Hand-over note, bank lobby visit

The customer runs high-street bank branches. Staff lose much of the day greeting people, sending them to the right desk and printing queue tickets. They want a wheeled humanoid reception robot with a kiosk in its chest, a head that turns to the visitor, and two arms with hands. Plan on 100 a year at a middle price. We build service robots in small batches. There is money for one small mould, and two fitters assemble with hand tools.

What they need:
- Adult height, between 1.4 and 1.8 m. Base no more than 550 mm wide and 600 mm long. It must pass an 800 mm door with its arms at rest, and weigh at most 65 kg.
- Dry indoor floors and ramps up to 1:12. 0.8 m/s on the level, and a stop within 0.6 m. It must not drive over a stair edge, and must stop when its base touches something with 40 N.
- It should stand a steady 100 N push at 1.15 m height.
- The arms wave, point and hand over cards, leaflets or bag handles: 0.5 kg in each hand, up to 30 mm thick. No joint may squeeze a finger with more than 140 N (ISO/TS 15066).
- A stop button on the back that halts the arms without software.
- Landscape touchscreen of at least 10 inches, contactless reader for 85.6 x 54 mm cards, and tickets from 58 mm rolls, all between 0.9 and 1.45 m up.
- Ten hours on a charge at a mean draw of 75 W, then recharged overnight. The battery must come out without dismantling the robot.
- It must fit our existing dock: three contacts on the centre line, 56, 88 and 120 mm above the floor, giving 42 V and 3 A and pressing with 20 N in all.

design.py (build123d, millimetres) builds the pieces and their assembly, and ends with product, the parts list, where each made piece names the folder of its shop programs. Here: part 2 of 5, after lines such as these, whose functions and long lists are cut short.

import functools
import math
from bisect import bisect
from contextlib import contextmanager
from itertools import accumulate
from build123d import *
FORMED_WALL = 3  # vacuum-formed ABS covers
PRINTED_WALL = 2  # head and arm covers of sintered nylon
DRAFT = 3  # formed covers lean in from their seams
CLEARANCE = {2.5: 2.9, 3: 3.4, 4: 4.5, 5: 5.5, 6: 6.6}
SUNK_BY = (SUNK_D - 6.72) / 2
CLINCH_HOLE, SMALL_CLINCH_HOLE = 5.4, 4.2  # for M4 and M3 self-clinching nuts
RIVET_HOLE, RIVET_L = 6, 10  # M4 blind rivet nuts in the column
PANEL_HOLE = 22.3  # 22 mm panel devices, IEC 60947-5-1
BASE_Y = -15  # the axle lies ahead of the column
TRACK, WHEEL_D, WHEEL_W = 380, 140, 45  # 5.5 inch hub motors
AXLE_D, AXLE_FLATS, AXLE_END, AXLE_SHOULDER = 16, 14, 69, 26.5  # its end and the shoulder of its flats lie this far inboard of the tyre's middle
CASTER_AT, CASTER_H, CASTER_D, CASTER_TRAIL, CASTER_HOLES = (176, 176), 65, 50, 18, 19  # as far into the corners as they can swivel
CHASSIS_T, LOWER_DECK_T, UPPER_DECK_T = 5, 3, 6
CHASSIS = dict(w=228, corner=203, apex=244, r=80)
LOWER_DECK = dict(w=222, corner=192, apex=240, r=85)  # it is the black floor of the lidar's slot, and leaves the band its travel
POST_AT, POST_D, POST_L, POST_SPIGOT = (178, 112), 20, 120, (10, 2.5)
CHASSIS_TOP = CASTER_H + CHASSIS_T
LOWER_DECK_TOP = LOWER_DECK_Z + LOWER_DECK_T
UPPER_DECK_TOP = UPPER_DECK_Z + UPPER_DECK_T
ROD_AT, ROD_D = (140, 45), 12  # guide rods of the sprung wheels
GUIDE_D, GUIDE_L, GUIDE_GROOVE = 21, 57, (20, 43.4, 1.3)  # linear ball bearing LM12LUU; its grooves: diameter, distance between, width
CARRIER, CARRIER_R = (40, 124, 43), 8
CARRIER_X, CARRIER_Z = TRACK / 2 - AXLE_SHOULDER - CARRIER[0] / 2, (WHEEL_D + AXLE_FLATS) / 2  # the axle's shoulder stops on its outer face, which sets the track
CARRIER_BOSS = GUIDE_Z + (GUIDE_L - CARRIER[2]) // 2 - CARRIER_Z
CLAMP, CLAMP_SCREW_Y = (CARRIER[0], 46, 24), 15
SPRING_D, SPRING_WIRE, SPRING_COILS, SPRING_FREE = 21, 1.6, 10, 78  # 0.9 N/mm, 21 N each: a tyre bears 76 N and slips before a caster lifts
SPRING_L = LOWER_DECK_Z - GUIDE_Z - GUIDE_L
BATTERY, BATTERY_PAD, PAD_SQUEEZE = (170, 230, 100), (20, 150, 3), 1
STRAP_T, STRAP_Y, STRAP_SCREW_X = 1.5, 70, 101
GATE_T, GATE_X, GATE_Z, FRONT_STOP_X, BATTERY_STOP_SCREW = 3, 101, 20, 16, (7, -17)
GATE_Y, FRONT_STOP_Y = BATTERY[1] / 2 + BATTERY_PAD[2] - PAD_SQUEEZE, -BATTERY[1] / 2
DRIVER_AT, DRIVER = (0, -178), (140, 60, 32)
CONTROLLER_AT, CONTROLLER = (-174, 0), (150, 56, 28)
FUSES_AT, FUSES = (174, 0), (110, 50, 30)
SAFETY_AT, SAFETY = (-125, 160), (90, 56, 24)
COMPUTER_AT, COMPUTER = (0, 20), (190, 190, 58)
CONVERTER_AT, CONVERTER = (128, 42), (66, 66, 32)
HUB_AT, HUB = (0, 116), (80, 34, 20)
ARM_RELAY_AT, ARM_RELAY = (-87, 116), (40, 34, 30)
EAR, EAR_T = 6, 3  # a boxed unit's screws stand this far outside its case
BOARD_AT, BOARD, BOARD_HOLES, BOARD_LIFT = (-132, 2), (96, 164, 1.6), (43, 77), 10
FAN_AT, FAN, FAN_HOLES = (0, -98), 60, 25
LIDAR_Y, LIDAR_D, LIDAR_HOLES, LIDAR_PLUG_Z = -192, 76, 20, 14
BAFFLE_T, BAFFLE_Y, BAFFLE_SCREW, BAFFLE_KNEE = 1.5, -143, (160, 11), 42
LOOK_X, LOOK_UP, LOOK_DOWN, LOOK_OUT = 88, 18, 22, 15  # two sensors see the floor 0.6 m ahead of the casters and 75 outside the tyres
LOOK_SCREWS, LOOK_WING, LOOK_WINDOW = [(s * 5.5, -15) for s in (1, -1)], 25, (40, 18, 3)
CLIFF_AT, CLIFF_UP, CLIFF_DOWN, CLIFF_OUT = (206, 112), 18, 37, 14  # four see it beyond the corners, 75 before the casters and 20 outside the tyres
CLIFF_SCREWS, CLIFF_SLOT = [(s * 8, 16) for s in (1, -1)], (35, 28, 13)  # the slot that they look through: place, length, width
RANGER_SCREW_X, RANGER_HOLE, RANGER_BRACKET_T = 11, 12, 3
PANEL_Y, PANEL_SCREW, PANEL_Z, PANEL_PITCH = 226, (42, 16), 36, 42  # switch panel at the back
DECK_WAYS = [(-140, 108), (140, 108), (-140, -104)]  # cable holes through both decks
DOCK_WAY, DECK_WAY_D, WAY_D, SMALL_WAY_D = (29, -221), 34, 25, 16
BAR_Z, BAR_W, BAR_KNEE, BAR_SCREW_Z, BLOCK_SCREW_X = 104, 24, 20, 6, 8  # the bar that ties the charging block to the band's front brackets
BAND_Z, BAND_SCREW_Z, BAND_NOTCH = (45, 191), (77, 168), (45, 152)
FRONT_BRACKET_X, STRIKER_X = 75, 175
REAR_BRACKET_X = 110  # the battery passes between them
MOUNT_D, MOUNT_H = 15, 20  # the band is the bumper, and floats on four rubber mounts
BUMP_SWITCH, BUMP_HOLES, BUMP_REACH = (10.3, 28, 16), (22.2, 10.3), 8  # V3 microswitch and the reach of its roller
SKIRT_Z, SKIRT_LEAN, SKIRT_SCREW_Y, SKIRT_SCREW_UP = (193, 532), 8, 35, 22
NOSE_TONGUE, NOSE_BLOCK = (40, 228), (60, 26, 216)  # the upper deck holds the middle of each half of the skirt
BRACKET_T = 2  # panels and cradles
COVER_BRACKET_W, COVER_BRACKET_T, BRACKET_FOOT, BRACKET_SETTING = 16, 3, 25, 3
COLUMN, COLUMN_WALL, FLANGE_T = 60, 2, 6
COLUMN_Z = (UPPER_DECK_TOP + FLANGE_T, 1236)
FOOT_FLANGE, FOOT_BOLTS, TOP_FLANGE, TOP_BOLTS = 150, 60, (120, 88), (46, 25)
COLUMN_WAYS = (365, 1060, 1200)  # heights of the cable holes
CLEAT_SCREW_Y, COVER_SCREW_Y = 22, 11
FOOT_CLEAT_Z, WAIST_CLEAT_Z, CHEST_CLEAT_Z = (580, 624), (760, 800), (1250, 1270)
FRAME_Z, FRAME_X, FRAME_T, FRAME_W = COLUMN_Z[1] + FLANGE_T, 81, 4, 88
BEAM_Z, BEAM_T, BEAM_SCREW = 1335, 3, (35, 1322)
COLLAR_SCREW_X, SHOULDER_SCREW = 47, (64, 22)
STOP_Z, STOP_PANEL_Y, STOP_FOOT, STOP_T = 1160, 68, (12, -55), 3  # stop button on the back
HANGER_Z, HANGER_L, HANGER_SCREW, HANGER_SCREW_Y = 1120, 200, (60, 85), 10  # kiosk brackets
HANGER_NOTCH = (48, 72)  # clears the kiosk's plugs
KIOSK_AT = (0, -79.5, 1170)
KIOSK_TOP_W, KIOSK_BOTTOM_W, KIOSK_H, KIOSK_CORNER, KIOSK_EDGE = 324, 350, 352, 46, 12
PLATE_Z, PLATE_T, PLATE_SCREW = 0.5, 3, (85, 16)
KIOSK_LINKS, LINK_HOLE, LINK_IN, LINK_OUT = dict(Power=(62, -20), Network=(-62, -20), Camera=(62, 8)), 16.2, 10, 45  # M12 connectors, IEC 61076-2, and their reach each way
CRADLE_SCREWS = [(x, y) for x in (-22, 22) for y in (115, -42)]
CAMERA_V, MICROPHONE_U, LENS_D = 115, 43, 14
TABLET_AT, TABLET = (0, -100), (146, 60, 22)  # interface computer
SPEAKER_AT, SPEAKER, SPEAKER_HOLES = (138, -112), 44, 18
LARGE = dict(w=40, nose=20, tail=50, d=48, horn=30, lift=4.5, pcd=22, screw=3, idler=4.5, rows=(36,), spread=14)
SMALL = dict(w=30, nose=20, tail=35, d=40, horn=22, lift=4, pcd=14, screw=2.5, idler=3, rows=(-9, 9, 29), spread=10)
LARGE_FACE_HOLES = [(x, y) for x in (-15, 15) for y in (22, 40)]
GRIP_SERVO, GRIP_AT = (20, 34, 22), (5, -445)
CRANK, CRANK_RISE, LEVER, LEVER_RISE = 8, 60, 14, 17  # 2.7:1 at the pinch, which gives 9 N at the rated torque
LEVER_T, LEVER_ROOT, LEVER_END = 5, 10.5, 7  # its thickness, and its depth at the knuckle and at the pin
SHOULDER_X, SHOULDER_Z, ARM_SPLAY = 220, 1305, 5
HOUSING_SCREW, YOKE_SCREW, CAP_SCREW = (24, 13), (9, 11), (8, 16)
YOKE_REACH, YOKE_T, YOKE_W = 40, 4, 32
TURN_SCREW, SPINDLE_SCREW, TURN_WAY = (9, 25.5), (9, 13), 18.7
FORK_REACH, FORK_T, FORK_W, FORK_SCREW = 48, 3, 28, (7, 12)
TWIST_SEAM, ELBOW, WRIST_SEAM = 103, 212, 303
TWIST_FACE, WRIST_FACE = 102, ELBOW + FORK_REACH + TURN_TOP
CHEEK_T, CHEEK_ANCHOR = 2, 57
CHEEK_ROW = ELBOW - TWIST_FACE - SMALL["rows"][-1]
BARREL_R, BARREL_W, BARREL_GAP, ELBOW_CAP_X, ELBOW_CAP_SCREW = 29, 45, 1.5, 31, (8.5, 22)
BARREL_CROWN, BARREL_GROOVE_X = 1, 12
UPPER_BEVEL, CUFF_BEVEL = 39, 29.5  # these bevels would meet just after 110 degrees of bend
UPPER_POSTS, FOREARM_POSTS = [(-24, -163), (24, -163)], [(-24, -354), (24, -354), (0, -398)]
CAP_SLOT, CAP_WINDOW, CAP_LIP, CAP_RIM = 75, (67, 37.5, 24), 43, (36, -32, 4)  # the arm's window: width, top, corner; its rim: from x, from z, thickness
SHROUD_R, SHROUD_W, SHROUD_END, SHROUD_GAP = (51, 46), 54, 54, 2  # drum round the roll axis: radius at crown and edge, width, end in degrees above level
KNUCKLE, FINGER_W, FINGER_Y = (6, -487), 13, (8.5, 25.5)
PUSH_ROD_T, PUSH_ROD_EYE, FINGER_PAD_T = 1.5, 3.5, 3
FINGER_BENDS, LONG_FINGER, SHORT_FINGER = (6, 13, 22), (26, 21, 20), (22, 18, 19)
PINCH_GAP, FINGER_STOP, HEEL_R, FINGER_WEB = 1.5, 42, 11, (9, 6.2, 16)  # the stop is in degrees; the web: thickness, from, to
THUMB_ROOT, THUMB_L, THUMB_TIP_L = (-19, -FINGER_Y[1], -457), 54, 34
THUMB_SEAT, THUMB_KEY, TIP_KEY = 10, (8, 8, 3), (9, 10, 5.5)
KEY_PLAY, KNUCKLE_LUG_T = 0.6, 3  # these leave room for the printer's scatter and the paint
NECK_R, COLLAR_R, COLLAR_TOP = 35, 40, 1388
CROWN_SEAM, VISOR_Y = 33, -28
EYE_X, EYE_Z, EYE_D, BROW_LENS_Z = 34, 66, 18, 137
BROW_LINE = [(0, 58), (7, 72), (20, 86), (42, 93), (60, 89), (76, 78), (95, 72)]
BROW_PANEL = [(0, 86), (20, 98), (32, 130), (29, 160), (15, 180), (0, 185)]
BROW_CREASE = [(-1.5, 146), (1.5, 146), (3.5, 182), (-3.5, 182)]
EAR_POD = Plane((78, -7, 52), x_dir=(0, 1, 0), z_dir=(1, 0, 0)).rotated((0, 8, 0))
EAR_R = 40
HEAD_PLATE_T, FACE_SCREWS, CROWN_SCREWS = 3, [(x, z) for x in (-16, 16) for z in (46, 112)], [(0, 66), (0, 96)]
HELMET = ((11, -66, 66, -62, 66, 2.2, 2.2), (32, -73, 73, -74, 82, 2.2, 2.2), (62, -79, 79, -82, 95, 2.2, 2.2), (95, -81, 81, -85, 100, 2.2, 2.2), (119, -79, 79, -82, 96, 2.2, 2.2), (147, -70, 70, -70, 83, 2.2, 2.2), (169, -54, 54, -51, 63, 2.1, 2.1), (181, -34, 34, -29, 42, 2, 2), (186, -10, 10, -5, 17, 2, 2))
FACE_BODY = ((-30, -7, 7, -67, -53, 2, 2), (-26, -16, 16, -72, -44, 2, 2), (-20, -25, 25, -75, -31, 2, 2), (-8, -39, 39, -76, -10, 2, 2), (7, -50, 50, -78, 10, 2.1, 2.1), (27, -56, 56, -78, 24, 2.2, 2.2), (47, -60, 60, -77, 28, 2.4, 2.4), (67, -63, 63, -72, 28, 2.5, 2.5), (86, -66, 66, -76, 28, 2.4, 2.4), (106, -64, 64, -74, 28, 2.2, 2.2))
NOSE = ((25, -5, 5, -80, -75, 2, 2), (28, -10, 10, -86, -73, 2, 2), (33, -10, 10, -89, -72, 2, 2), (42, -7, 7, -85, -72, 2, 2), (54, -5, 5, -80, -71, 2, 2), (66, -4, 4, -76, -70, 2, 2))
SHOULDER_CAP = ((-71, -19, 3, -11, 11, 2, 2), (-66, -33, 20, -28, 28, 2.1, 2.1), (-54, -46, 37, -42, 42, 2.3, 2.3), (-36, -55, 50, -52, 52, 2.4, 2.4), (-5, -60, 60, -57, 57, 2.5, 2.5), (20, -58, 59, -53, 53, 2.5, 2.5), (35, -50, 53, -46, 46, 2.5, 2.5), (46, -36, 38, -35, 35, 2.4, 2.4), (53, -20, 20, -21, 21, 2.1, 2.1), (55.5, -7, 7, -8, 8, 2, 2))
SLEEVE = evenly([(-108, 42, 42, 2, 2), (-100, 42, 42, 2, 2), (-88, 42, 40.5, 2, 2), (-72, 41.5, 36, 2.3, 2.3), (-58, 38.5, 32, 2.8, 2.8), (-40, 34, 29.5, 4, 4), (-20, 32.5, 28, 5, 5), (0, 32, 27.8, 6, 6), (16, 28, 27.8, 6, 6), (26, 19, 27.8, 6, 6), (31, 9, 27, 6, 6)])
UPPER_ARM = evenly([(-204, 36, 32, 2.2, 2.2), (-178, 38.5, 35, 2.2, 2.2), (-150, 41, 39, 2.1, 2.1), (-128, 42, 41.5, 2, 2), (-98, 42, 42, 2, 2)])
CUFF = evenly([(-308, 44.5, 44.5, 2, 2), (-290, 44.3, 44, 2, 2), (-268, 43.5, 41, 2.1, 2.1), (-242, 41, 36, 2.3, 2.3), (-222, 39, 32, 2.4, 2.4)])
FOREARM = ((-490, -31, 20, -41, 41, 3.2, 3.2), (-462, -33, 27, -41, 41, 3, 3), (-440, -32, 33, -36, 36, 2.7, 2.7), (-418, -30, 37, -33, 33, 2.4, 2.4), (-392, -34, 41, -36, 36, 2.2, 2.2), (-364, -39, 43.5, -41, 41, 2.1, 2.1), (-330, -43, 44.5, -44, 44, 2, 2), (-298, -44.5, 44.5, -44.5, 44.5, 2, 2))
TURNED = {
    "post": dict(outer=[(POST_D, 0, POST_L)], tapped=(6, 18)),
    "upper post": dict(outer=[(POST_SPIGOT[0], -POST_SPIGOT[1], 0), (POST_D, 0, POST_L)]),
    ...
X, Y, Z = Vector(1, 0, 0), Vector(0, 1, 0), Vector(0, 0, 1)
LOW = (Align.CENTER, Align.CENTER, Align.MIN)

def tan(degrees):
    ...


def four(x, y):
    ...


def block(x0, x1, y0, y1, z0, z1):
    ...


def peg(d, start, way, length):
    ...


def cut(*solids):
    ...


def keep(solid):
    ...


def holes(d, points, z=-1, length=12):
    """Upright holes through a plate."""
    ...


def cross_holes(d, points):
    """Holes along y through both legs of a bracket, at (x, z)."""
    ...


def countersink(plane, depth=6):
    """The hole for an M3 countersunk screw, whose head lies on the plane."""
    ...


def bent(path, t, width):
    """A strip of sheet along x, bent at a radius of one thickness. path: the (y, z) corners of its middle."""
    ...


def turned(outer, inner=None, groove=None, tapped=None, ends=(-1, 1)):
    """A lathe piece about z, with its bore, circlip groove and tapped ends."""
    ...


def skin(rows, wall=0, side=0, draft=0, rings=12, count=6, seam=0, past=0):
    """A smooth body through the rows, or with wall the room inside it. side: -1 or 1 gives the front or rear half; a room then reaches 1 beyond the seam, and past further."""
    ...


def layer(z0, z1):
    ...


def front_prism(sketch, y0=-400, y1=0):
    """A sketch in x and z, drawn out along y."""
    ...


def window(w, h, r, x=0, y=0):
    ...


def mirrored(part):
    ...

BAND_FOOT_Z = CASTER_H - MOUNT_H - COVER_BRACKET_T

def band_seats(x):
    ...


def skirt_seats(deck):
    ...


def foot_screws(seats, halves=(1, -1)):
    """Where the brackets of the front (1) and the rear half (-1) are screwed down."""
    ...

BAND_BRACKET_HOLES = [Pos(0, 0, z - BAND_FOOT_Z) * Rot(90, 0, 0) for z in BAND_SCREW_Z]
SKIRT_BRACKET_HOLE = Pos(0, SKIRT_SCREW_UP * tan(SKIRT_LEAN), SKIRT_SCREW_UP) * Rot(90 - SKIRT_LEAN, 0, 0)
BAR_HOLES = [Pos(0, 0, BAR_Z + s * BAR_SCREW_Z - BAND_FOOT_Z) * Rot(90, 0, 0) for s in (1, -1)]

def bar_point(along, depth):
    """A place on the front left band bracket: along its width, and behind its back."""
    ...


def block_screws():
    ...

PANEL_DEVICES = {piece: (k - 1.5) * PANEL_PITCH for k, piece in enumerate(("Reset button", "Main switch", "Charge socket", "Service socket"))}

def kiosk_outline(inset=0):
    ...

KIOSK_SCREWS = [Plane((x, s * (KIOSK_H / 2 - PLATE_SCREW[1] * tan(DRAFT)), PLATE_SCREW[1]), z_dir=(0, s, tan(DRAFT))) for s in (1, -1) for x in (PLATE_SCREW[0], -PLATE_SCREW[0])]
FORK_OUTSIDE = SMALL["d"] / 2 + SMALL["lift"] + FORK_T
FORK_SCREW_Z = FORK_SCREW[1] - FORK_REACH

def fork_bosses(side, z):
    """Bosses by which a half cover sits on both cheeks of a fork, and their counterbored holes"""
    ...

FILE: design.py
def helmet_skin(wall=0):
    return skin(HELMET, wall, rings=18)


def face_skin(wall=0):
    return skin(FACE_BODY, wall, rings=16)


def visor_opening(lift=0):
    """All that lies below the brows and ahead of the cheek guards."""
    with BuildSketch() as sketch:
        with BuildLine():
            Spline([(x, z + lift) for x, z in BROW_LINE])
            Polyline((BROW_LINE[-1][0], BROW_LINE[-1][1] + lift), (BROW_LINE[-1][0], 0), (0, 0))
            mirror(about=Plane.YZ)
        make_face()
    return front_prism(sketch.sketch, -120, VISOR_Y + lift)


def brow_panel():
    with BuildSketch() as sketch:
        with BuildLine():
            Spline(BROW_PANEL, tangents=((1, 0.3), (-1, 0.1)))
            mirror(about=Plane.YZ)
        make_face()
    return front_prism(sketch.sketch, -120, -16) & helmet_skin(-3)


def brow_crease():
    """A rib from the lens up to the crest."""
    with BuildSketch() as sketch:
        Polygon(*BROW_CREASE, align=None)
    return front_prism(sketch.sketch, -120, -20) & helmet_skin(-4.5)


def ridge(x, z, radius, lean):
    """A fin that runs over the crown."""
    with BuildPart() as fin:
        with BuildSketch(Plane.XZ):
            Polygon((radius - 26, -10), (radius, -1.2), (radius, 1.2), (radius - 26, 10), align=None)
        revolve(axis=Axis.Z)
    return Pos(x, 6, z) * Rot(0, 90 + lean, 0) * fin.part & block(-70, 70, -100, 100, z + 26, 200)


def eyeball(side):
    with BuildPart() as ball:
        with BuildSketch(Plane.XZ):
            Ellipse(36, 19)
            split(bisect_by=Plane.YZ)
        revolve(axis=Axis.Z)
    return Pos(side * (EYE_X - 9), -37, EYE_Z) * Rot(0, 0, 90) * ball.part


EYE_SEATS = [Location((s * EYE_X, -69, EYE_Z), (90, 0, 0)) for s in (1, -1)]
BROW_LENS = Location((0, -71, BROW_LENS_Z), (90, 0, 0))
HEAD_PLATE_Y = -SMALL["w"] / 2 - HEAD_PLATE_T


@functools.cache
def head_shell():
    """Helmet and face as one hollow body, before it is split behind the ears."""
    ears = [EAR_POD * peg(2 * EAR_R, (0, 0, 0), -Z, 24)]
    ear_bores = [EAR_POD * peg(2 * EAR_R - 12, (0, 0, 1), -Z, 27)]
    ears, ear_bores = ([*both, both[0].mirror(Plane.YZ)] for both in (ears, ear_bores))
    lips = [Pos(0, y, z) * Rot(0, 0, 90) * Solid.make_torus(major, minor) for y, z, major, minor in ((-57, 12, 21, 3.6), (-60, 5, 17, 4))]
    posts = [peg(9, (x, HEAD_PLATE_Y, z), -Y, 90) for x, z in FACE_SCREWS] + [peg(10, (x, -SMALL["w"] / 2, z), Y, 130) for x, z in CROWN_SCREWS]
    seats = [seat * peg(EYE_D + 6, (0, 0, -6), Z, 20) for seat in EYE_SEATS] + [BROW_LENS * block(-13, 13, -10, 10, -3, 20)]
    with BuildPart() as head:
        add(helmet_skin())
        add(brow_panel())
        add(brow_crease())
        cut(visor_opening())
        for feature in (face_skin(), skin(NOSE, rings=8, count=3), *lips, eyeball(1), eyeball(-1), *ears, ridge(0, 122, 70, 0), ridge(32, 122, 68, 8), ridge(-32, 122, 68, -8)):
            add(feature)
        add(BROW_LENS * Solid.make_cone(16, 11, 13))
        cut(helmet_skin(PRINTED_WALL + 0.5).cut(visor_opening(PRINTED_WALL + 0.5)).fuse(face_skin(PRINTED_WALL + 0.5)).cut(*posts, *seats))
        cut(*ear_bores, *(seat * peg(EYE_D + 0.2, (0, 0, -2), Z, 14) for seat in EYE_SEATS), BROW_LENS * peg(LENS_D + 2.3, (0, 0, -4), Z, 20), BROW_LENS * block(-11.3, 11.3, -8.3, 8.3, -14, -3))
        for nod in (0, -20):
            cut(Rot(nod, 0, 0) * peg(2 * NECK_R + (6 if nod == 0 else 13), (0, 0, -50), Z, 68 if nod == 0 else 56))
        cut(*(peg(2.4, (x, HEAD_PLATE_Y, z), -Y, 10) for x, z in FACE_SCREWS))
        cut(*(peg(d, (x, y - SMALL["w"] / 2, z), Y, 130) for x, z in CROWN_SCREWS for d, y in ((CLEARANCE[3], 0), (6.6, 4))))
    return head.part


def behind_the_ears():
    """The crown's share of the head: all behind the seam, and its two posts."""
    return block(-100, 100, CROWN_SEAM, 120, -50, 200).fuse(*(peg(12, (x, -16, z), Y, 60) for x, z in CROWN_SCREWS))


def make_face_shell():
    with BuildPart() as part:
        add(head_shell())
        cut(behind_the_ears())
    return part.part


def make_crown():
    with BuildPart() as part:
        add(head_shell())
        keep(behind_the_ears())
    return part.part


def make_ear_pod():
    """A translucent dome with a spigot, lit from inside."""
    with BuildPart() as pod:
        with BuildSketch(Plane.XZ):
            with BuildLine():
                Polyline((EAR_R - 1, 2), (EAR_R - 1, 0), (EAR_R - 6.15, 0), (EAR_R - 6.15, -3), (EAR_R - 8, -3), (EAR_R - 8, 2), (20, 5.5), (4.5, 7), (4.5, -3), (2.55, -3), (2.55, 5), (0, 5), (0, 10))
                ThreePointArc((0, 10), (22, 7.6), (EAR_R - 1, 2))
            make_face()
        revolve(axis=Axis.Z)
    return pod.part


def make_eye():
    with BuildPart() as eye:
        with BuildSketch(Plane.XZ):
            with BuildLine():
                Polyline((0, 5.5), (0, -2), (EYE_D / 2, -2), (EYE_D / 2, 3))
                ThreePointArc((EYE_D / 2, 3), (5, 4.8), (0, 5.5))
            make_face()
        revolve(axis=Axis.Z)
    return eye.part


# ---------------------------------------------------------------- arm covers


def shroud_drum(grow=0):
    """A crowned drum round the roll axis."""
    (crown, edge), half = (radius + grow for radius in SHROUD_R), SHROUD_W / 2 + grow
    with BuildPart() as drum:
        with BuildSketch():
            with BuildLine():
                ThreePointArc((-edge, -half), (-crown, 0), (-edge, half))
                Polyline((-edge, half), (0, half), (0, -half), (-edge, -half))
            make_face()
        revolve(axis=Axis.Y)
    return drum.part


def shroud(side, wall=0):
    """The sector of the drum that fills the cap's window on the arm's outer side."""
    return shroud_drum(-wall) & block(12, 70, -side * wall, side * 40, -70, 70) & Rot(0, -SHROUD_END, 0) * block(-90, 90, -50, 50, -90, -wall)


def cap_window(grow=0):
    w, top, r = CAP_WINDOW
    return Solid.extrude(Plane.YZ * window(w + 2 * grow, 100, r + grow, 0, top + grow - 50).face(), X * 80)


@functools.cache
def make_shoulder_cap_left():
    """A saddle over the yoke, open below and outward for the arm. The window's rim stays within 7 of the sleeve's shroud at every roll, so no finger gets under it."""
    cheek = LARGE["d"] / 2 + LARGE["lift"] + YOKE_T
    screws = [Vector(CAP_SCREW[1] - YOKE_REACH, cheek, s * CAP_SCREW[0]) for s in (1, -1)]
    rim = (cap_window(CAP_RIM[2]) & block(CAP_RIM[0], 80, -50, 50, CAP_RIM[1], 60)).cut(shroud_drum(SHROUD_GAP))
    room = skin(SHOULDER_CAP, PRINTED_WALL + 0.5, rings=18).fuse(block(-80, 0, -CAP_SLOT / 2, CAP_SLOT / 2, -90, 22), block(-10, 80, -CAP_SLOT / 2, CAP_SLOT / 2, -90, CAP_RIM[1]))
    with BuildPart() as cap:
        add(skin(SHOULDER_CAP, rings=18))
        cut(room.cut(rim, *(peg(9.5, p, Y, 30) for p in screws)))
        cut(cap_window())
        with BuildSketch(Plane.XZ):
            Polygon((CAP_LIP, 60), (CAP_LIP, 29), (47, 15), (49, 0), (41, -38), (26, -60), (70, -60), (70, 60), align=None)
            Polygon((-70, 60), (-70, -60), (-57, -60), (-57, 60), align=None)
        extrude(amount=70, both=True, mode=Mode.SUBTRACT)
        cut(*(peg(d, p + Y * at, Y, 30) for p in screws for d, at in ((CLEARANCE[3], 0), (6.2, 4))))
    return cap.part


def make_shoulder_cap_right():
    return mirrored(make_shoulder_cap_left())


def sleeve(side):
    """Half of the cover round the roll servo, slotted for the cable on the inner side, with the shroud on the outer."""
    face = side * LARGE["d"] / 2
    screws = [Vector(x, face, -y) for x, y in LARGE_FACE_HOLES if y > 30]
    with BuildPart() as cover:
        add(skin(SLEEVE, 0, side, rings=20))
        keep(layer(0.5 - TWIST_SEAM, 40))
        add(shroud(side))
        for room in (skin(SLEEVE, PRINTED_WALL, side, rings=20), shroud(side, PRINTED_WALL)):
            cut(room.cut(*(peg(9, p, Y * side, 12) for p in screws)))
        cut(peg(LARGE["horn"] + 2, (0, 0, 0), Y * side, 40), block(-40, 4, -3.5, 3.5, -14, 40))
        cut(*(peg(d, p + Y * side * at, Y * side, 12) for p in screws for d, at in ((CLEARANCE[3], 0), (6.2, 2))))
    return cover.part


def make_sleeve_half_a():
    return sleeve(-1)


def make_sleeve_half_b():
    return sleeve(1)


def link_spots(face):
    """Where a limb's cover sits on each cheek of its link: (x, z), and the size of the cheek's hole."""
    row = -face - SMALL["d"] / 2 - SMALL["spread"]
    return [(0, -face - CHEEK_ANCHOR, SMALL_CLINCH_HOLE), *((x, row, CLEARANCE[3]) for x in SMALL["rows"][:2])]


def clamshell(rows, side, span, posts, face, outside=None, inside=None):
    """Half of a limb's cover, with three ribbed bosses on the link. The rear is screwed there."""
    body, room, out = skin(rows, 0, side), skin(rows, PRINTED_WALL, side), Y * side
    level = SMALL["w"] / 2 + CHEEK_T + (0.1 if side < 0 else 0)
    seats = [(Vector(x, side * level, z), d) for x, z, d in link_spots(face)]
    low, left, right = (seat for seat, _ in seats)
    ribs = [block(x0, x1, side * (level + 1), side * 60, z0, z1) for x0, x1, z0, z1 in ((-1.25, 1.25, low.Z, left.Z), (left.X, right.X, left.Z - 1.25, left.Z + 1.25))]
    bosses = [*(peg(9.5 if side > 0 else 7, (x, -2 * side, z), out, 60) for x, z in posts), *(peg(10 if side > 0 else 7, seat, out, 40) for seat, _ in seats), *ribs]
    if side > 0:
        bores = [peg(d, p + Y * at, Y, 60) for p in [low, left, right, *(Vector(x, 0, z) for x, z in posts)] for d, at in ((CLEARANCE[3], 0), (6.4, 3))]
    else:
        bosses += [peg(d - 0.3, seat, Y, CHEEK_T - 0.1) for seat, d in seats]
        bores = [peg(2.4, (x, 0, z), -Y, 9) for x, z in posts]
    with BuildPart() as cover:
        add(body)
        keep(layer(*span))
        cut(room.cut(*bosses, *([inside] if inside else [])), *bores, *([outside] if outside else []))
    return cover.part


def bevel(angle, way, wall=0):
    """What is cut off a limb's front so that the elbow can bend. way: 1 above the elbow, -1 below."""
    return Pos(0, 0, -ELBOW) * Rot(way * angle, 0, 0) * block(-60, 60, -80, wall, -20 * way, 130 * way)


def elbow_room():
    return peg(2 * (BARREL_R + BARREL_GAP), (-60, 0, -ELBOW), X, 120)


def upper_arm_cover(side):
    bevels = (bevel(UPPER_BEVEL, 1), bevel(UPPER_BEVEL, 1, PRINTED_WALL)) if side < 0 else ()
    with BuildPart() as cover:
        add(clamshell(UPPER_ARM, side, (13 - ELBOW, -TWIST_SEAM - 0.5), UPPER_POSTS, TWIST_FACE, *bevels))
        cut(elbow_room())
    return cover.part


def make_upper_arm_front():
    return upper_arm_cover(-1)


def make_upper_arm_rear():
    return upper_arm_cover(1)


def barrel_outside():
    """It is crowned, and has two fine grooves."""
    half, end = BARREL_W / 2 + 1, BARREL_R - BARREL_CROWN
    with BuildPart() as body:
        with BuildSketch():
            with BuildLine():
                ThreePointArc((-half, end), (0, BARREL_R), (half, end))
                Polyline((half, end), (half, 0), (-half, 0), (-half, end))
            make_face()
            with Locations((BARREL_GROOVE_X, BARREL_R), (-BARREL_GROOVE_X, BARREL_R)):
                Circle(0.8, mode=Mode.SUBTRACT)
        revolve(axis=Axis.X)
    return body.part


def make_elbow_barrel():
    """A grey ring round the elbow servo; a bridge at the back carries the end caps."""
    side = SMALL["w"] / 2
    screws = [Vector(s * SMALL["spread"], side, SMALL["rows"][0]) for s in (1, -1)]
    with BuildPart() as barrel:
        with BuildSketch(Plane.YZ):
            Circle(BARREL_R + 1)
            Circle(BARREL_R - 2.5, mode=Mode.SUBTRACT)
            Rectangle(2 * side + 6, 40, align=(Align.CENTER, Align.MIN), mode=Mode.SUBTRACT)
        extrude(amount=BARREL_W / 2, both=True)
        keep(barrel_outside())
        with BuildSketch(Plane.YZ):
            Circle(BARREL_R - 1.2)
            with Locations((18.5, 0)):
                Rectangle(20, 25, align=(Align.MIN, Align.CENTER), mode=Mode.INTERSECT)
        extrude(amount=ELBOW_CAP_X, both=True)
        add([peg(9, p, Y, 8) for p in screws])
        cut(*(peg(d, p + Y * at, Y, 20) for p in screws for d, at in ((CLEARANCE[3], 0), (6.2, 4))))
        cut(*(peg(1.8, (s * ELBOW_CAP_X, ELBOW_CAP_SCREW[1], z * ELBOW_CAP_SCREW[0]), -X * s, 7) for s in (1, -1) for z in (1, -1)))
    return barrel.part


def make_elbow_cap():
    screws = [(s * ELBOW_CAP_SCREW[0], ELBOW_CAP_SCREW[1]) for s in (1, -1)]
    with BuildPart() as cap:
        with BuildSketch(Plane.XZ) as profile:
            Polygon((0, 0), (BARREL_R - 1, 0), (BARREL_R - 1, 2), (21, 7.5), (0, 8), align=None)
            fillet(profile.vertices().sort_by_distance((21, 7.5, 0))[0], 6)
        revolve(axis=Axis.Z)
        cut(Solid.make_cone(25.5, 18, 5.5).cut(*(peg(8, (x, y, 0), Z, 6) for x, y in screws)))
        holes(2.5, screws, 0, 2)
        holes(4.8, screws, 1.8)
    return cap.part


def cuff(side):
    """Half of the top of the forearm, between elbow and wrist seam."""
    bosses, bores = fork_bosses(side, FORK_SCREW_Z - ELBOW)
    with BuildPart() as cover:
        add(skin(CUFF, 0, side))
        keep(layer(0.5 - WRIST_SEAM, -ELBOW - 15))
        cut(skin(CUFF, PRINTED_WALL, side).cut(*bosses, *([bevel(CUFF_BEVEL, -1, PRINTED_WALL)] if side < 0 else [])), *bores)
        cut(elbow_room(), *([bevel(CUFF_BEVEL, -1), block(-FORK_OUTSIDE - 0.1, FORK_OUTSIDE + 0.1, -FORK_W / 2 - 0.3, -FORK_W / 2 + 2, -ELBOW - FORK_REACH, -ELBOW)] if side < 0 else []))
    return cover.part


def make_cuff_front():
    return cuff(-1)


def make_cuff_rear():
    return cuff(1)


@functools.cache
def forearm_cover(side):
    """Half of the forearm and the back of the hand; it is cut away over the thumb and the palm."""
    with BuildPart() as cover:
        add(clamshell(FOREARM, side, (KNUCKLE[1] + 8.5, -WRIST_SEAM - 0.5), FOREARM_POSTS, WRIST_FACE))
        cut(front_prism(window(60, 60, 12, -31, THUMB_ROOT[2] - 25), -60, 60))
    return cover.part


def make_forearm_front_left():
    return forearm_cover(-1)


def make_forearm_rear_left():
    return forearm_cover(1)


def make_forearm_front_right():
    return mirrored(forearm_cover(-1))


def make_forearm_rear_right():
    return mirrored(forearm_cover(1))


# ---------------------------------------------------------------- hand

THUMB = Location(Plane(THUMB_ROOT, x_dir=Y, z_dir=-Z))
KNUCKLE_AT = Location((KNUCKLE[0], 0, KNUCKLE[1]), (0, 0, -90))
PALM_SCREW_Z = -WRIST_FACE - CHEEK_ROW
GRIP_SCREWS = [(-12, GRIP_AT[1] + up) for up in (-4, 18)]
SPINE_X = GRIP_AT[0] + GRIP_SERVO[0] / 2


def key(size, play=0):
    """A square spigot below z = 0, or with play its socket."""
    w, d, h = size
    return block(-(w + play) / 2, (w + play) / 2, -(d + play) / 2, (d + play) / 2, -h - play, 0)


@functools.cache
def make_palm_left():
    """A tongue between the link's cheeks, a spine for the grip servo, the palm, the thumb's seat, and the knuckle's lugs, whose heels stop the fingers when they are forced open."""
    half, low, opened = SMALL["w"] / 2, KNUCKLE[1] + 8.5, KNUCKLE_AT * Rot(FINGER_STOP, 0, 0) * finger_frames(LONG_FINGER)[0]
    with BuildPart() as palm:
        add(block(-40, 40, -45, 45, low, THUMB_ROOT[2]) & skin(FOREARM, PRINTED_WALL + 0.6))
        cut(block(-14, SPINE_X, -7, 12, low, 0), block(-40, -8, -50, -14, low, THUMB_ROOT[2] - 6), THUMB * block(-30, 9, -10.5, 10.5, 0, 40))
        add(THUMB * block(-7, 20, -7, 8, -THUMB_SEAT, 0) & skin(FOREARM, PRINTED_WALL + 0.8))
        add(block(SPINE_X, SPINE_X + 5, -20, 12, THUMB_ROOT[2] - 8, PALM_SCREW_Z - 8))
        add(block(-half, SPINE_X + 5, -half, half, PALM_SCREW_Z - 14, PALM_SCREW_Z + 7))
        for y in (-1, 1):
            lug = [(y * sum(FINGER_Y) + s * KNUCKLE_LUG_T) / 2 for s in (-1, 1)]
            add([peg(11, (KNUCKLE[0], lug[0], KNUCKLE[1]), Y, KNUCKLE_LUG_T), block(KNUCKLE[0] - 5, KNUCKLE[0] + 4, *lug, KNUCKLE[1], low + 2)])
            add(opened * block(*lug, FINGER_WEB[0] / 2, HEEL_R, -HEEL_R, HEEL_R) & peg(2 * HEEL_R, (KNUCKLE[0], -40, KNUCKLE[1]), Y, 80))
        cut(peg(4.2, (KNUCKLE[0], -40, KNUCKLE[1]), Y, 80), THUMB * key(THUMB_KEY, KEY_PLAY), THUMB * peg(CLEARANCE[4], (0, 0, 0), -Z, THUMB_SEAT))
        cross_holes(2.4, [(s * SMALL["spread"], PALM_SCREW_Z) for s in (1, -1)])
        cut(*(peg(CLEARANCE[2.5], (SPINE_X, y, z), X, 6) for y, z in GRIP_SCREWS))
    return palm.part


def make_palm_right():
    return mirrored(make_palm_left())


def finger_frames(lengths):
    """The root of each of a finger's three bones; z runs along the bone, y toward the back of the hand."""
    frames, root = [], Vector()
    for length, bend in zip(lengths, FINGER_BENDS):
        frames.append(Location(root, (180 - bend, 0, 0)) * Rot(0, 0, 180))
        root = (frames[-1] * Pos(0, 0, length)).position
    return frames


def finger(lengths):
    """Three bones in one rigid piece, in a slight curl"""
    with BuildPart() as part:
        for k, (frame, length) in enumerate(zip(finger_frames(lengths), lengths)):
            w, t = FINGER_W - k, 13 - 1.2 * k
            bone = block(-w / 2, w / 2, -t / 2, t / 2, 0, length - (0 if k == 2 else 1))
            add(frame * bone.fillet(3.2, bone.edges().filter_by(Axis.Z) + bone.edges().group_by(Axis.Z)[-1]))
            add(frame * peg(t + 0.6, (0.6 * bool(k) - w / 2 - 0.1, 0, 0), X, w + 0.2 - 1.2 * bool(k)))
    return part.part


FINGERS = [(FINGER_Y[1], LONG_FINGER), (FINGER_Y[0], LONG_FINGER), (-FINGER_Y[0], LONG_FINGER), (-FINGER_Y[1], SHORT_FINGER)]


def pad_seat(x, lengths):
    """The inner face of a finger's last bone."""
    return Pos(x, 0, 0) * finger_frames(lengths)[2] * Location((0, -5.3, lengths[2] - 10), (90, 0, 0))


def thumb_pad_seat():
    """The bevel of the thumb's tip, which faces the forefinger's pad."""
    return KNUCKLE_AT * pad_seat(*FINGERS[0]) * Pos(0, 0, 2 * FINGER_PAD_T + PINCH_GAP) * Rot(180, 0, 0)


def make_finger_pad():
    with BuildPart() as pad:
        with BuildSketch():
            SlotOverall(13, 7, rotation=90)
        extrude(amount=FINGER_PAD_T)
    return pad.part


@functools.cache
def make_fingers_left():
    """Four fingers on one web, with the lever that the push rod works."""
    t, *reach = FINGER_WEB
    with BuildPart() as part:
        with BuildSketch(Plane.YZ):  # lever
            Polygon((0, LEVER_ROOT / 2), (-LEVER, LEVER_END / 2), (-LEVER, -LEVER_END / 2), (0, -LEVER_ROOT / 2), align=None, rotation=-LEVER_RISE)
        extrude(amount=LEVER_T / 2, both=True)
        add([peg(11, (-3, 0, 0), X, 6), Rot(-LEVER_RISE, 0, 0) * peg(7.5, (-3, -LEVER, 0), X, 6)])
        add([Pos(x, 0, 0) * finger(lengths) for x, lengths in FINGERS])
        add(finger_frames(LONG_FINGER)[0] * block(-FINGER_Y[1], FINGER_Y[1], -t / 2, t / 2, *reach))
        cut(peg(4.1, (-40, 0, 0), X, 80), Rot(-LEVER_RISE, 0, 0) * peg(3.5, (-4, -LEVER, 0), X, 8))
    return part.part


def make_fingers_right():
    return mirrored(make_fingers_left())


CRANK_PIN, LEVER_PIN = (Vector(x, 0, z) + (-X * arm).rotate(Axis.Y, rise) for (x, z), arm, rise in ((GRIP_AT, CRANK, CRANK_RISE), (KNUCKLE, LEVER, LEVER_RISE)))
PUSH_ROD_L = (LEVER_PIN - CRANK_PIN).length


def make_push_rod():
    with BuildPart() as rod:
        with BuildSketch():
            with Locations((0, PUSH_ROD_L / 2)):
                SlotCenterToCenter(PUSH_ROD_L, 7.5, rotation=90)
        extrude(amount=PUSH_ROD_T)
        holes(PUSH_ROD_EYE, [(0, 0), (0, PUSH_ROD_L)])
    return rod.part


def make_thumb():
    """It doesn't move: one long screw draws tip and thumb onto the palm."""
    with BuildPart() as thumb:
        for z0, z1 in ((0, THUMB_L / 2 - 0.5), (THUMB_L / 2 + 0.5, THUMB_L)):
            bone = block(-7.5, 7.5, -9, 9, z0, z1)
            add(bone.fillet(4.5, bone.edges().filter_by(Axis.Z)))
        add([peg(13, (0, 0, 10), Z, 20), key(THUMB_KEY)])
        cut(Pos(0, 0, THUMB_L) * key(TIP_KEY, KEY_PLAY), peg(CLEARANCE[4], (0, 0, -THUMB_KEY[2]), Z, THUMB_L))
    return thumb.part


def make_thumb_tip():
    with BuildPart() as tip:
        Box(14, 17, THUMB_TIP_L, align=LOW)
        fillet(tip.edges().filter_by(Axis.Z) + tip.edges().group_by(Axis.Z)[-1], 5.5)
        split(bisect_by=Plane((THUMB * Pos(0, 0, THUMB_L)).inverse() * thumb_pad_seat()), keep=Keep.BOTTOM)
        add(key(TIP_KEY))
        holes(5, [(0, 0)], -TIP_KEY[2], 10.5)
    return tip.part

# ---------------------------------------------------------------- chassis and decks: all


def about(centre, points):
    return [(centre[0] + x, centre[1] + y) for x, y in points]


def ear_holes(size, at=(0, 0), turn=0):
    """A boxed unit has an ear at each end, with two screws."""
    return about(at, four(*(size[0] / 2 + EAR, size[1] / 2 - 10)[:: -1 if turn == 90 else 1]))


def deck_outline(w, corner, apex, r):
    """Straight sides, bowed at front and back."""
    with BuildSketch() as sketch:
        with BuildLine():
            for s in (1, -1):
                ThreePointArc((s * w, s * corner), (0, s * apex), (-s * w, s * corner))
                Line((s * w, -corner), (s * w, corner))
        make_face()
        fillet(sketch.vertices(), r)
    return sketch.sketch


CASTER_SCREWS = [p for at in four(*CASTER_AT) for p in about(at, four(CASTER_HOLES, CASTER_HOLES))]
BOARD_SCREWS = about(BOARD_AT, four(*BOARD_HOLES))
CONVERTERS_AT = [(CONVERTER_AT[0], s * CONVERTER_AT[1]) for s in (-1, 1)]
FAN_SCREWS = about(FAN_AT, four(FAN_HOLES, FAN_HOLES))
LIDAR_SCREWS = about((0, LIDAR_Y), four(LIDAR_HOLES, LIDAR_HOLES))
BAFFLE_SCREWS = [(s * BAFFLE_SCREW[0], BAFFLE_SCREW[1]) for s in (1, -1)]
PANEL_SCREWS = [(s * PANEL_SCREW[0], -PANEL_SCREW[1] - 4) for s in (1, -1)]
FLANGE_BOLTS = [(x * FOOT_BOLTS, y * FOOT_BOLTS) for x in (-1, 0, 1) for y in (-1, 0, 1) if x or y]

COLUMN_BOLTS = about((0, -BASE_Y), FLANGE_BOLTS)
BATTERY_STOPS = [(s * x, y) for x, y in ((FRONT_STOP_X, FRONT_STOP_Y), (GATE_X, GATE_Y)) for s in (1, -1)]
BATTERY_STOP_HOLES = [(s * BATTERY_STOP_SCREW[0], BATTERY_STOP_SCREW[1]) for s in (1, -1)]
BATTERY_STOP_SCREWS = [p for at in BATTERY_STOPS for p in about(at, BATTERY_STOP_HOLES)]
GATE_SCREWS = [(s * (GATE_X - BATTERY_STOP_SCREW[0]), 0) for s in (1, -1)]
RANGER_SCREWS = [(s * RANGER_SCREW_X, 0) for s in (1, -1)]
CLIFF_FEET = [Rot(0, 0, turn) * Pos(s * CLIFF_AT[0], -CLIFF_AT[1]) * Rot(0, 0, s * CLIFF_OUT) for turn in (0, 180) for s in (1, -1)]
CLIFF_LEAN = Location((0, 0, RANGER_BRACKET_T / 2), (CLIFF_DOWN, 0, 0))
CLIFF_SEAT = CLIFF_LEAN * Location((0, RANGER_BRACKET_T / 2, CLIFF_UP), (-90, 0, 0))
BUMP_SCREWS = [(s * BUMP_HOLES[0] / 2, s * BUMP_HOLES[1] / 2 - BUMP_REACH - BUMP_SWITCH[2] / 2) for s in (1, -1)]
BAFFLE_LEAN = Location((0, BAFFLE_T / 2, BAFFLE_KNEE), (LOOK_DOWN, 0, 0))
LOOK_FEET = [BAFFLE_LEAN * Location((s * LOOK_X, BAFFLE_T / 2, LOOK_UP), (-90, 0, -90 * s)) for s in (1, -1)]
LOOK_BEND = Location((0, 0, RANGER_BRACKET_T / 2), (LOOK_OUT, 0, 0))
LOOK_SEAT = LOOK_BEND * Location((0, LOOK_WING, RANGER_BRACKET_T / 2), (0, 0, 90))


def mount_spots():
    return foot_screws(band_seats(FRONT_BRACKET_X), (1,)) + foot_screws(band_seats(REAR_BRACKET_X), (-1,))


def bump_switch_seat():
    """The front left switch lies on the chassis, with its roller on the striker."""
    return band_seats(STRIKER_X)[0] * Location(Plane((-4.5, COVER_BRACKET_T, CHASSIS_TOP + BUMP_SWITCH[0] / 2 - BAND_FOOT_Z), x_dir=-Z, z_dir=-Y))


def bump_screws():
    return [spot for y, z in BUMP_SCREWS for p in [(bump_switch_seat() * Pos(0, y, z)).position] for spot in four(p.X, p.Y)]


def make_chassis_plate():
    """Its rim is the bumper's hard stop."""
    with BuildPart() as plate:
        with BuildSketch() as sketch:
            add(deck_outline(**CHASSIS))
            with Locations((TRACK / 2 + 10, 0), (-TRACK / 2 - 10, 0)):
                RectangleRounded(80, WHEEL_D + 12, 6, mode=Mode.SUBTRACT)
            with Locations((ROD_AT[0], 0), (-ROD_AT[0], 0)):
                RectangleRounded(90, CLAMP[1] + 8, 6, mode=Mode.SUBTRACT)
            fillet([v for v in sketch.vertices() if abs(abs(v.X) - CHASSIS["w"]) < 0.1 and abs(v.Y) < WHEEL_D / 2 + 7], 4)
        extrude(amount=CHASSIS_T)
        holes(CLEARANCE[6], four(*POST_AT) + four(*ROD_AT))
        holes(SMALL_WAY_D, [DOCK_WAY])
        with BuildSketch():
            with Locations([foot * Pos(0, -CLIFF_SLOT[0]) for foot in CLIFF_FEET]):
                SlotOverall(*CLIFF_SLOT[1:], rotation=90)
        extrude(amount=CHASSIS_T, mode=Mode.SUBTRACT)
        holes(CLEARANCE[4], mount_spots())
        cut(*(foot * peg(CLEARANCE[3], (x, y, 0), Z, CHASSIS_T) for foot in CLIFF_FEET for x, y in CLIFF_SCREWS))
        holes(5, CASTER_SCREWS + four(STRAP_SCREW_X, STRAP_Y))
        holes(4, BATTERY_STOP_SCREWS + ear_holes(DRIVER, DRIVER_AT))
        holes(3, bump_screws())
    return plate.part


LOWER_UNITS = {"Navigation computer": (COMPUTER, COMPUTER_AT, 0), "Base controller": (CONTROLLER, CONTROLLER_AT, 90), "Fuse block": (FUSES, FUSES_AT, 90), "Safety relay": (SAFETY, SAFETY_AT, 0)}


def lower_deck_nuts():
    ears = [spot for boxed in LOWER_UNITS.values() for spot in ear_holes(*boxed)]
    return foot_screws(skirt_seats(LOWER_DECK_TOP)) + ears + about((0, BAFFLE_Y), BAFFLE_SCREWS) + about((0, PANEL_Y), PANEL_SCREWS)


def make_lower_deck():
    with BuildPart() as deck:
        extrude(deck_outline(**LOWER_DECK), LOWER_DECK_T)
        holes(POST_SPIGOT[0] + 0.3, four(*POST_AT))
        holes(CLEARANCE[6], four(*ROD_AT))
        holes(DECK_WAY_D, DECK_WAYS)
        holes(CLEARANCE[3], LIDAR_SCREWS)
        holes(CLINCH_HOLE, lower_deck_nuts())
    return deck.part


def make_upper_deck():
    with BuildPart() as deck:
        with BuildSketch():
            RectangleRounded(404, 276, 32)
            RectangleRounded(NOSE_TONGUE[0], 2 * NOSE_TONGUE[1], 5)
        extrude(amount=UPPER_DECK_T)
        holes(CLEARANCE[6], four(*POST_AT))
        holes(DECK_WAY_D, DECK_WAYS)
        holes(46, [(0, -BASE_Y)])
        holes(FAN - 6, [FAN_AT])
        holes(6, COLUMN_BOLTS)
        holes(4, foot_screws(skirt_seats(UPPER_DECK_TOP)) + FAN_SCREWS + ear_holes(HUB, HUB_AT) + ear_holes(ARM_RELAY, ARM_RELAY_AT) + [p for at in CONVERTERS_AT for p in ear_holes(CONVERTER, at)])
        holes(3, BOARD_SCREWS)
    return deck.part


def make_deck_post():
    return turned(**TURNED["post"])


def make_upper_post():
    """A spacer: one long screw draws both decks and it onto the post below."""
    with BuildPart() as post:
        add(turned(**TURNED["upper post"]))
        holes(CLEARANCE[6], [(0, 0)], -POST_SPIGOT[1], POST_L + POST_SPIGOT[1])
    return post.part


def make_wheel_spring():
    with BuildPart() as spring:
        Cylinder(SPRING_D / 2, SPRING_L, align=LOW)
        Cylinder(SPRING_D / 2 - SPRING_WIRE, SPRING_L, align=LOW, mode=Mode.SUBTRACT)
    return spring.part


CARRIER_GUIDES = [(ROD_AT[0] - CARRIER_X, s * ROD_AT[1]) for s in (1, -1)]
CLAMP_SCREWS = [(0, s * CLAMP_SCREW_Y) for s in (1, -1)]
CLAMP_GAP, AXLE_SLOT = 0.5, AXLE_D + 0.2


def make_wheel_carrier():
    """A bar for the two linear bearings, with a boss below that lies on the axle's flat."""
    with BuildPart() as carrier:
        with BuildSketch(Plane.XY.offset(CARRIER_BOSS)):
            RectangleRounded(*CARRIER[:2], CARRIER_R)
        extrude(amount=CARRIER[2])
        Box(*CLAMP[:2], CARRIER_BOSS, align=LOW)
        holes(GUIDE_D, CARRIER_GUIDES, length=70)
        holes(CLEARANCE[6], CLAMP_SCREWS, length=70)
    return carrier.part


def make_axle_clamp():
    """Its channel is shallower than the axle's flats, so the screws squeeze them."""
    with BuildPart() as clamp:
        with BuildSketch():
            RectangleRounded(*CLAMP[:2], 3)
        extrude(amount=CLAMP[2])
        cut(block(-CLAMP[0], CLAMP[0], -AXLE_SLOT / 2, AXLE_SLOT / 2, CLAMP[2] + CLAMP_GAP - AXLE_FLATS, 40))
        holes(6, CLAMP_SCREWS, length=40)
    return clamp.part


STRAP_H = BATTERY[2] + BATTERY_PAD[2] - PAD_SQUEEZE


def make_battery_strap():
    t, w, h = STRAP_T, BATTERY[0] / 2 + STRAP_T, STRAP_H
    with BuildPart() as strap:
        add(bent([(-STRAP_SCREW_X - 9, t / 2), (-w, t / 2), (-w, h + t / 2), (w, h + t / 2), (w, t / 2), (STRAP_SCREW_X + 9, t / 2)], t, 25))
        holes(CLEARANCE[5], [(0, s * STRAP_SCREW_X) for s in (1, -1)])
    return strap.part


def make_battery_stop():
    """Two stand before the battery, and two carry its gate."""
    half = GATE_T / 2
    with BuildPart() as stop:
        add(bent([(-half, GATE_Z + 10), (-half, half), (BATTERY_STOP_SCREW[1] - 8, half)], GATE_T, 28))
        holes(CLEARANCE[4], BATTERY_STOP_HOLES)
        cross_holes(4, [(x, GATE_Z) for x, _ in BATTERY_STOP_HOLES])
    return stop.part


def make_battery_gate():
    with BuildPart() as gate:
        with BuildSketch():
            RectangleRounded(2 * GATE_SCREWS[0][0] + 12, 26, 4)
        extrude(amount=GATE_T)
        holes(CLEARANCE[4], GATE_SCREWS)
    return gate.part


def cover_bracket(height, lean, screws):
    """The slot in its foot lets it be set to the formed cover."""
    t, slope = COVER_BRACKET_T, tan(lean)
    shift = t / 2 * math.hypot(1, slope)
    with BuildPart() as bracket:
        add(bent([(shift + height * slope, height), (shift + t / 2 * slope, t / 2), (BRACKET_FOOT + 8, t / 2)], t, COVER_BRACKET_W))
        with BuildSketch():
            with Locations((0, BRACKET_FOOT)):
                SlotCenterToCenter(BRACKET_SETTING, CLEARANCE[4], rotation=90)
        extrude(amount=t, mode=Mode.SUBTRACT)
        cut(*(hole * peg(3, (0, 0, 1), -Z, t + 2) for hole in screws))
    return bracket.part


BAND_BRACKET_H = BAND_SCREW_Z[1] + 4 - BAND_FOOT_Z


def make_band_bracket():
    """The block's bar is screwed to the two at the front, from the band's side."""
    with BuildPart() as bracket:
        add(cover_bracket(BAND_BRACKET_H, 0, BAND_BRACKET_HOLES))
        cut(*(countersink(Plane(hole)) for hole in BAR_HOLES))
    return bracket.part


BAR_AT = Location(Plane((0, 0, BAR_Z), x_dir=Z, z_dir=Y))


def bar_screws():
    return [seat * hole * Pos(0, 0, -SUNK_BY) for seat in band_seats(FRONT_BRACKET_X) for hole in BAR_HOLES]


def make_block_bar():
    """Its ends are bent to lie on the backs of the band's front brackets."""
    t = COVER_BRACKET_T
    knee, end = bar_point(-BAR_KNEE, t / 2), bar_point(COVER_BRACKET_W / 2, t / 2)
    with BuildPart() as bar:
        add(bent([(-end.X, end.Y), (-knee.X, knee.Y), (knee.X, knee.Y), (end.X, end.Y)], t, BAR_W))
        cut(*(BAR_AT.inverse() * at * peg(3, (0, 0, 0), -Z, 3 * t) for at in bar_screws()))
        cut(*(BAR_AT.inverse() * at * peg(CLEARANCE[3], (0, 0, -1), Z, t + 2) for at in block_screws()))
    return bar.part


def make_striker():
    """A strip inside a corner of the band: it works a switch, and then meets the chassis."""
    with BuildPart() as striker:
        add(block(-COVER_BRACKET_W / 2, COVER_BRACKET_W / 2, 0, COVER_BRACKET_T, MOUNT_H, BAND_BRACKET_H))
        cut(*(hole * peg(3, (0, 0, 1), -Z, COVER_BRACKET_T + 2) for hole in BAND_BRACKET_HOLES))
    return striker.part


def make_skirt_bracket():
    return cover_bracket(SKIRT_SCREW_UP + 7, SKIRT_LEAN, [SKIRT_BRACKET_HOLE])


def make_lidar_baffle():
    """A black wall behind the lidar. Its top leans forward, and carries two floor sensors that look out through the lidar's slot."""
    half, top = BAFFLE_T / 2, (BAFFLE_LEAN * Pos(0, 0, 42)).position
    with BuildPart() as baffle:
        add(bent([(top.Y, top.Z), (half, BAFFLE_KNEE), (half, half), (BAFFLE_SCREW[1] + 7, half)], BAFFLE_T, 416))
        holes(CLEARANCE[4], BAFFLE_SCREWS)
        cross_holes(SMALL_WAY_D, [(0, LIDAR_PLUG_Z)])
        for foot in LOOK_FEET:
            extrude(foot * window(LOOK_WINDOW[1], LOOK_WINDOW[0], LOOK_WINDOW[2], 0, LOOK_WING), -BAFFLE_T, mode=Mode.SUBTRACT)
            cut(*(foot * peg(CLEARANCE[3], (x, y, 0), -Z, BAFFLE_T) for x, y in LOOK_SCREWS))
    return baffle.part


def ranger_bracket(tip, width, screws, seat):
    """A tapped foot, and a wing with a floor sensor's lens hole and screw holes."""
    t, heel = RANGER_BRACKET_T, screws[0][1] + math.copysign(6, screws[0][1])
    with BuildPart() as bracket:
        add(bent([(tip.Y, tip.Z), (0, t / 2), (heel, t / 2)], t, width))
        holes(3, screws, 0, t)
        cut(*(seat * peg(d, (x, y, 0), -Z, t) for d, points in ((RANGER_HOLE, [(0, 0)]), (CLEARANCE[3], RANGER_SCREWS)) for x, y in points))
    return bracket.part


def make_look_bracket():
    """It turns a sensor on the baffle outward."""
    return ranger_bracket((LOOK_BEND * Pos(0, LOOK_WING + 17, 0)).position, 22, LOOK_SCREWS, LOOK_SEAT)


def make_cliff_bracket():
    """It aims a sensor through the chassis and under the band, past a caster."""
    return ranger_bracket((CLIFF_LEAN * Pos(0, 0, CLIFF_UP + 11)).position, 32, CLIFF_SCREWS, CLIFF_SEAT)


def make_switch_panel():
    with BuildPart() as panel:
        add(bent([(-1, PANEL_Z + 24), (-1, 1), (-PANEL_SCREW[1] - 12, 1)], BRACKET_T, len(PANEL_DEVICES) * PANEL_PITCH + 12))
        holes(CLEARANCE[4], PANEL_SCREWS)
        cross_holes(PANEL_HOLE, [(x, PANEL_Z) for x in PANEL_DEVICES.values()])
    return panel.part


# ---------------------------------------------------------------- column and chest frame: all

CLEAT_HEIGHTS = [sum(span) / 2 for span in (FOOT_CLEAT_Z, WAIST_CLEAT_Z)]
HANGER_HEIGHTS = [HANGER_Z + k * HANGER_SCREW[1] for k in (-1, 0, 1)]
STOP_FOOT_SCREWS = [(s * STOP_FOOT[0], STOP_FOOT[1]) for s in (1, -1)]
COLUMN_R = 4
COLUMN_SIDE_NUTS = [(s * CLEAT_SCREW_Y, z) for z in CLEAT_HEIGHTS for s in (1, -1)] + [(HANGER_SCREW_Y, z) for z in HANGER_HEIGHTS]


def make_column():
    foot, top = COLUMN_Z
    with BuildPart() as column:
        with BuildSketch():
            RectangleRounded(COLUMN, COLUMN, COLUMN_R)
            RectangleRounded(COLUMN - 2 * COLUMN_WALL, COLUMN - 2 * COLUMN_WALL, COLUMN_R - COLUMN_WALL, mode=Mode.SUBTRACT)
        extrude(amount=top - foot)
        cut(*(peg(RIVET_HOLE, (-40, y, z - foot), X, 80) for y, z in COLUMN_SIDE_NUTS))
        cut(*(peg(RIVET_HOLE, (x, 0, STOP_Z + z - foot), Y, 40) for x, z in STOP_FOOT_SCREWS))
        cut(peg(WAY_D, (-40, 0, COLUMN_WAYS[0] - foot), X, 80), *(peg(d, (0, 0, z - foot), Y, 40) for d, z in zip((WAY_D, WAY_D, SMALL_WAY_D), COLUMN_WAYS)))
    return column.part


def make_foot_flange():
    with BuildPart() as flange:
        with BuildSketch():
            RectangleRounded(FOOT_FLANGE, FOOT_FLANGE, 15)
        extrude(amount=FLANGE_T)
        holes(CLEARANCE[6], FLANGE_BOLTS)
        holes(46, [(0, 0)])
    return flange.part


def make_top_flange():
    with BuildPart() as flange:
        with BuildSketch():
            RectangleRounded(*TOP_FLANGE, 20)
        extrude(amount=FLANGE_T)
        holes(6, four(*TOP_BOLTS))
        holes(40, [(0, 0)])
    return flange.part


def make_chest_frame():
    """A channel across the chest; each wall carries a pitch servo inside and its bearing housing outside."""
    wall, axis = FRAME_X + FRAME_T / 2, SHOULDER_Z - FRAME_Z
    with BuildPart() as frame:
        add(bent([(-wall, BEAM_Z - FRAME_Z), (-wall, FRAME_T / 2), (wall, FRAME_T / 2), (wall, BEAM_Z - FRAME_Z)], FRAME_T, FRAME_W))
        holes(CLEARANCE[6], [(y, x) for x, y in four(*TOP_BOLTS)])
        holes(40, [(0, 0)])
        cross_holes(42.3, [(0, axis)])
        cross_holes(4, about((0, axis), four(*HOUSING_SCREW)) + [(s * CLEAT_SCREW_Y, sum(CHEST_CLEAT_Z) / 2 - FRAME_Z) for s in (1, -1)])
        cross_holes(CLEARANCE[4], [(s * BEAM_SCREW[0], BEAM_SCREW[1] - FRAME_Z) for s in (1, -1)])
        cut(*(countersink(Plane((x, s * (FRAME_X + FRAME_T), axis - y), z_dir=Y * s)) for x, y in LARGE_FACE_HOLES for s in (1, -1)))
    return frame.part


TURN_WAYS = [(s * TURN_WAY, -TURN_WAY) for s in (1, -1)]


def way_slot(x, y, width, start, end):
    """A radial slot through a cable way; start and end are shares of the way's radius."""
    with BuildSketch() as slot:
        SlotCenterPoint((x * (start + end) / 2, y * (start + end) / 2), (x * end, y * end), width)
    return slot.sketch


def make_shoulder_beam():
    """It ties the frame's walls together and carries the neck."""
    wall, low = FRAME_X - BEAM_T / 2, BEAM_SCREW[1] - BEAM_Z - 8
    with BuildPart() as beam:
        add(bent([(-wall, low), (-wall, BEAM_T / 2), (wall, BEAM_T / 2), (wall, low)], BEAM_T, FRAME_W))
        with BuildSketch(Plane.XY.offset(low - 1)):
            with Locations((0, FRAME_X), (0, -FRAME_X)):
                RectangleRounded(54, 18, 2)
        extrude(amount=40, mode=Mode.SUBTRACT)
        with BuildSketch():
            Circle(22.15)
            for x, y in TURN_WAYS:
                add(way_slot(y, x, 12, 0.5, 1.45))
        extrude(amount=BEAM_T, mode=Mode.SUBTRACT)
        holes(CLEARANCE[3], [(y, x) for x, y in four(*TURN_SCREW)])
        holes(3, [(0, s * COLLAR_SCREW_X) for s in (1, -1)] + [(y, x) for x, y in four(*SHOULDER_SCREW)])
        cross_holes(CLINCH_HOLE, [(s * BEAM_SCREW[0], BEAM_SCREW[1] - BEAM_Z) for s in (1, -1)])
    return beam.part


def make_stop_bracket():
    foot, face = (COLUMN + STOP_T) / 2, STOP_PANEL_Y - STOP_T / 2
    with BuildPart() as bracket:
        add(bent([(foot, STOP_FOOT[1] - 9), (foot, -36), (face, -36), (face, 24)], STOP_T, 48))
        cross_holes(PANEL_HOLE, [(0, 0)])
        cross_holes(CLEARANCE[4], STOP_FOOT_SCREWS)
    return bracket.part


HANGER_Y = KIOSK_AT[1] - PLATE_Z


def make_kiosk_hanger():
    """An angle: one leg on the kiosk's back plate, the other along the column's side."""
    leg = COLUMN / 2 + 1.5
    with BuildPart() as hanger:
        add(bent([(HANGER_SCREW[0] + 14, 1.5), (leg, 1.5), (leg, HANGER_SCREW_Y + 10 - HANGER_Y)], PLATE_T, HANGER_L))
        extrude(window(2 * HANGER_NOTCH[1], 60, 5, 0, HANGER_NOTCH[0] + 30), PLATE_T, mode=Mode.SUBTRACT)
        holes(CLEARANCE[4], [(s * HANGER_SCREW[1], HANGER_SCREW[0]) for s in (1, -1)])
        cross_holes(CLEARANCE[4], [(z - HANGER_Z, HANGER_SCREW_Y - HANGER_Y) for z in HANGER_HEIGHTS])
    return hanger.part


SPEAKERS_AT = [(s * SPEAKER_AT[0], SPEAKER_AT[1]) for s in (1, -1)]
SPEAKER_SCREWS = [(SPEAKER_HOLES, SPEAKER_HOLES), (-SPEAKER_HOLES, -SPEAKER_HOLES)]
HANGER_SCREWS = about((0, HANGER_Z - KIOSK_AT[2]), four(HANGER_SCREW[0], HANGER_SCREW[1]))
PLATE_TOP = PLATE_Z + PLATE_T


def make_kiosk_plate():
    """The kiosk's back; its front cover is screwed to a flange at the top and one at the bottom."""
    def edge(z):
        return KIOSK_H / 2 - z * tan(DRAFT) - (FORMED_WALL + 0.1 + PLATE_T / 2) * math.hypot(1, tan(DRAFT))

    middle, tip, flange = PLATE_Z + PLATE_T / 2, PLATE_SCREW[1] + 7, 2 * PLATE_SCREW[0] + 24
    with BuildPart() as plate:
        with BuildSketch(Plane.XY.offset(PLATE_Z)):
            add(kiosk_outline(FORMED_WALL + 0.8))
            with Locations((0, KIOSK_H / 2), (0, -KIOSK_H / 2)):
                RectangleRounded(flange + 8, 26, 1.5, mode=Mode.SUBTRACT)
        extrude(amount=PLATE_T)
        add(bent([(-edge(tip), tip), (-edge(middle), middle), (edge(middle), middle), (edge(tip), tip)], PLATE_T, flange))
        with BuildSketch():
            with Locations(SPEAKERS_AT):
                with Locations([(0, 7 * k) for k in range(-2, 3)]):
                    SlotOverall(24, 3.5)
        extrude(amount=5, mode=Mode.SUBTRACT)
        holes(LINK_HOLE, KIOSK_LINKS.values())
        holes(CLEARANCE[4], CRADLE_SCREWS)
        holes(CLINCH_HOLE, HANGER_SCREWS + ear_holes(TABLET, TABLET_AT))
        holes(3, [p for at in SPEAKERS_AT for p in about(at, SPEAKER_SCREWS)])
        cut(*(peg(3, screw.origin, -screw.z_dir, 8) for screw in KIOSK_SCREWS))
    return plate.part


DISPLAY_W = -FORMED_WALL - 0.3
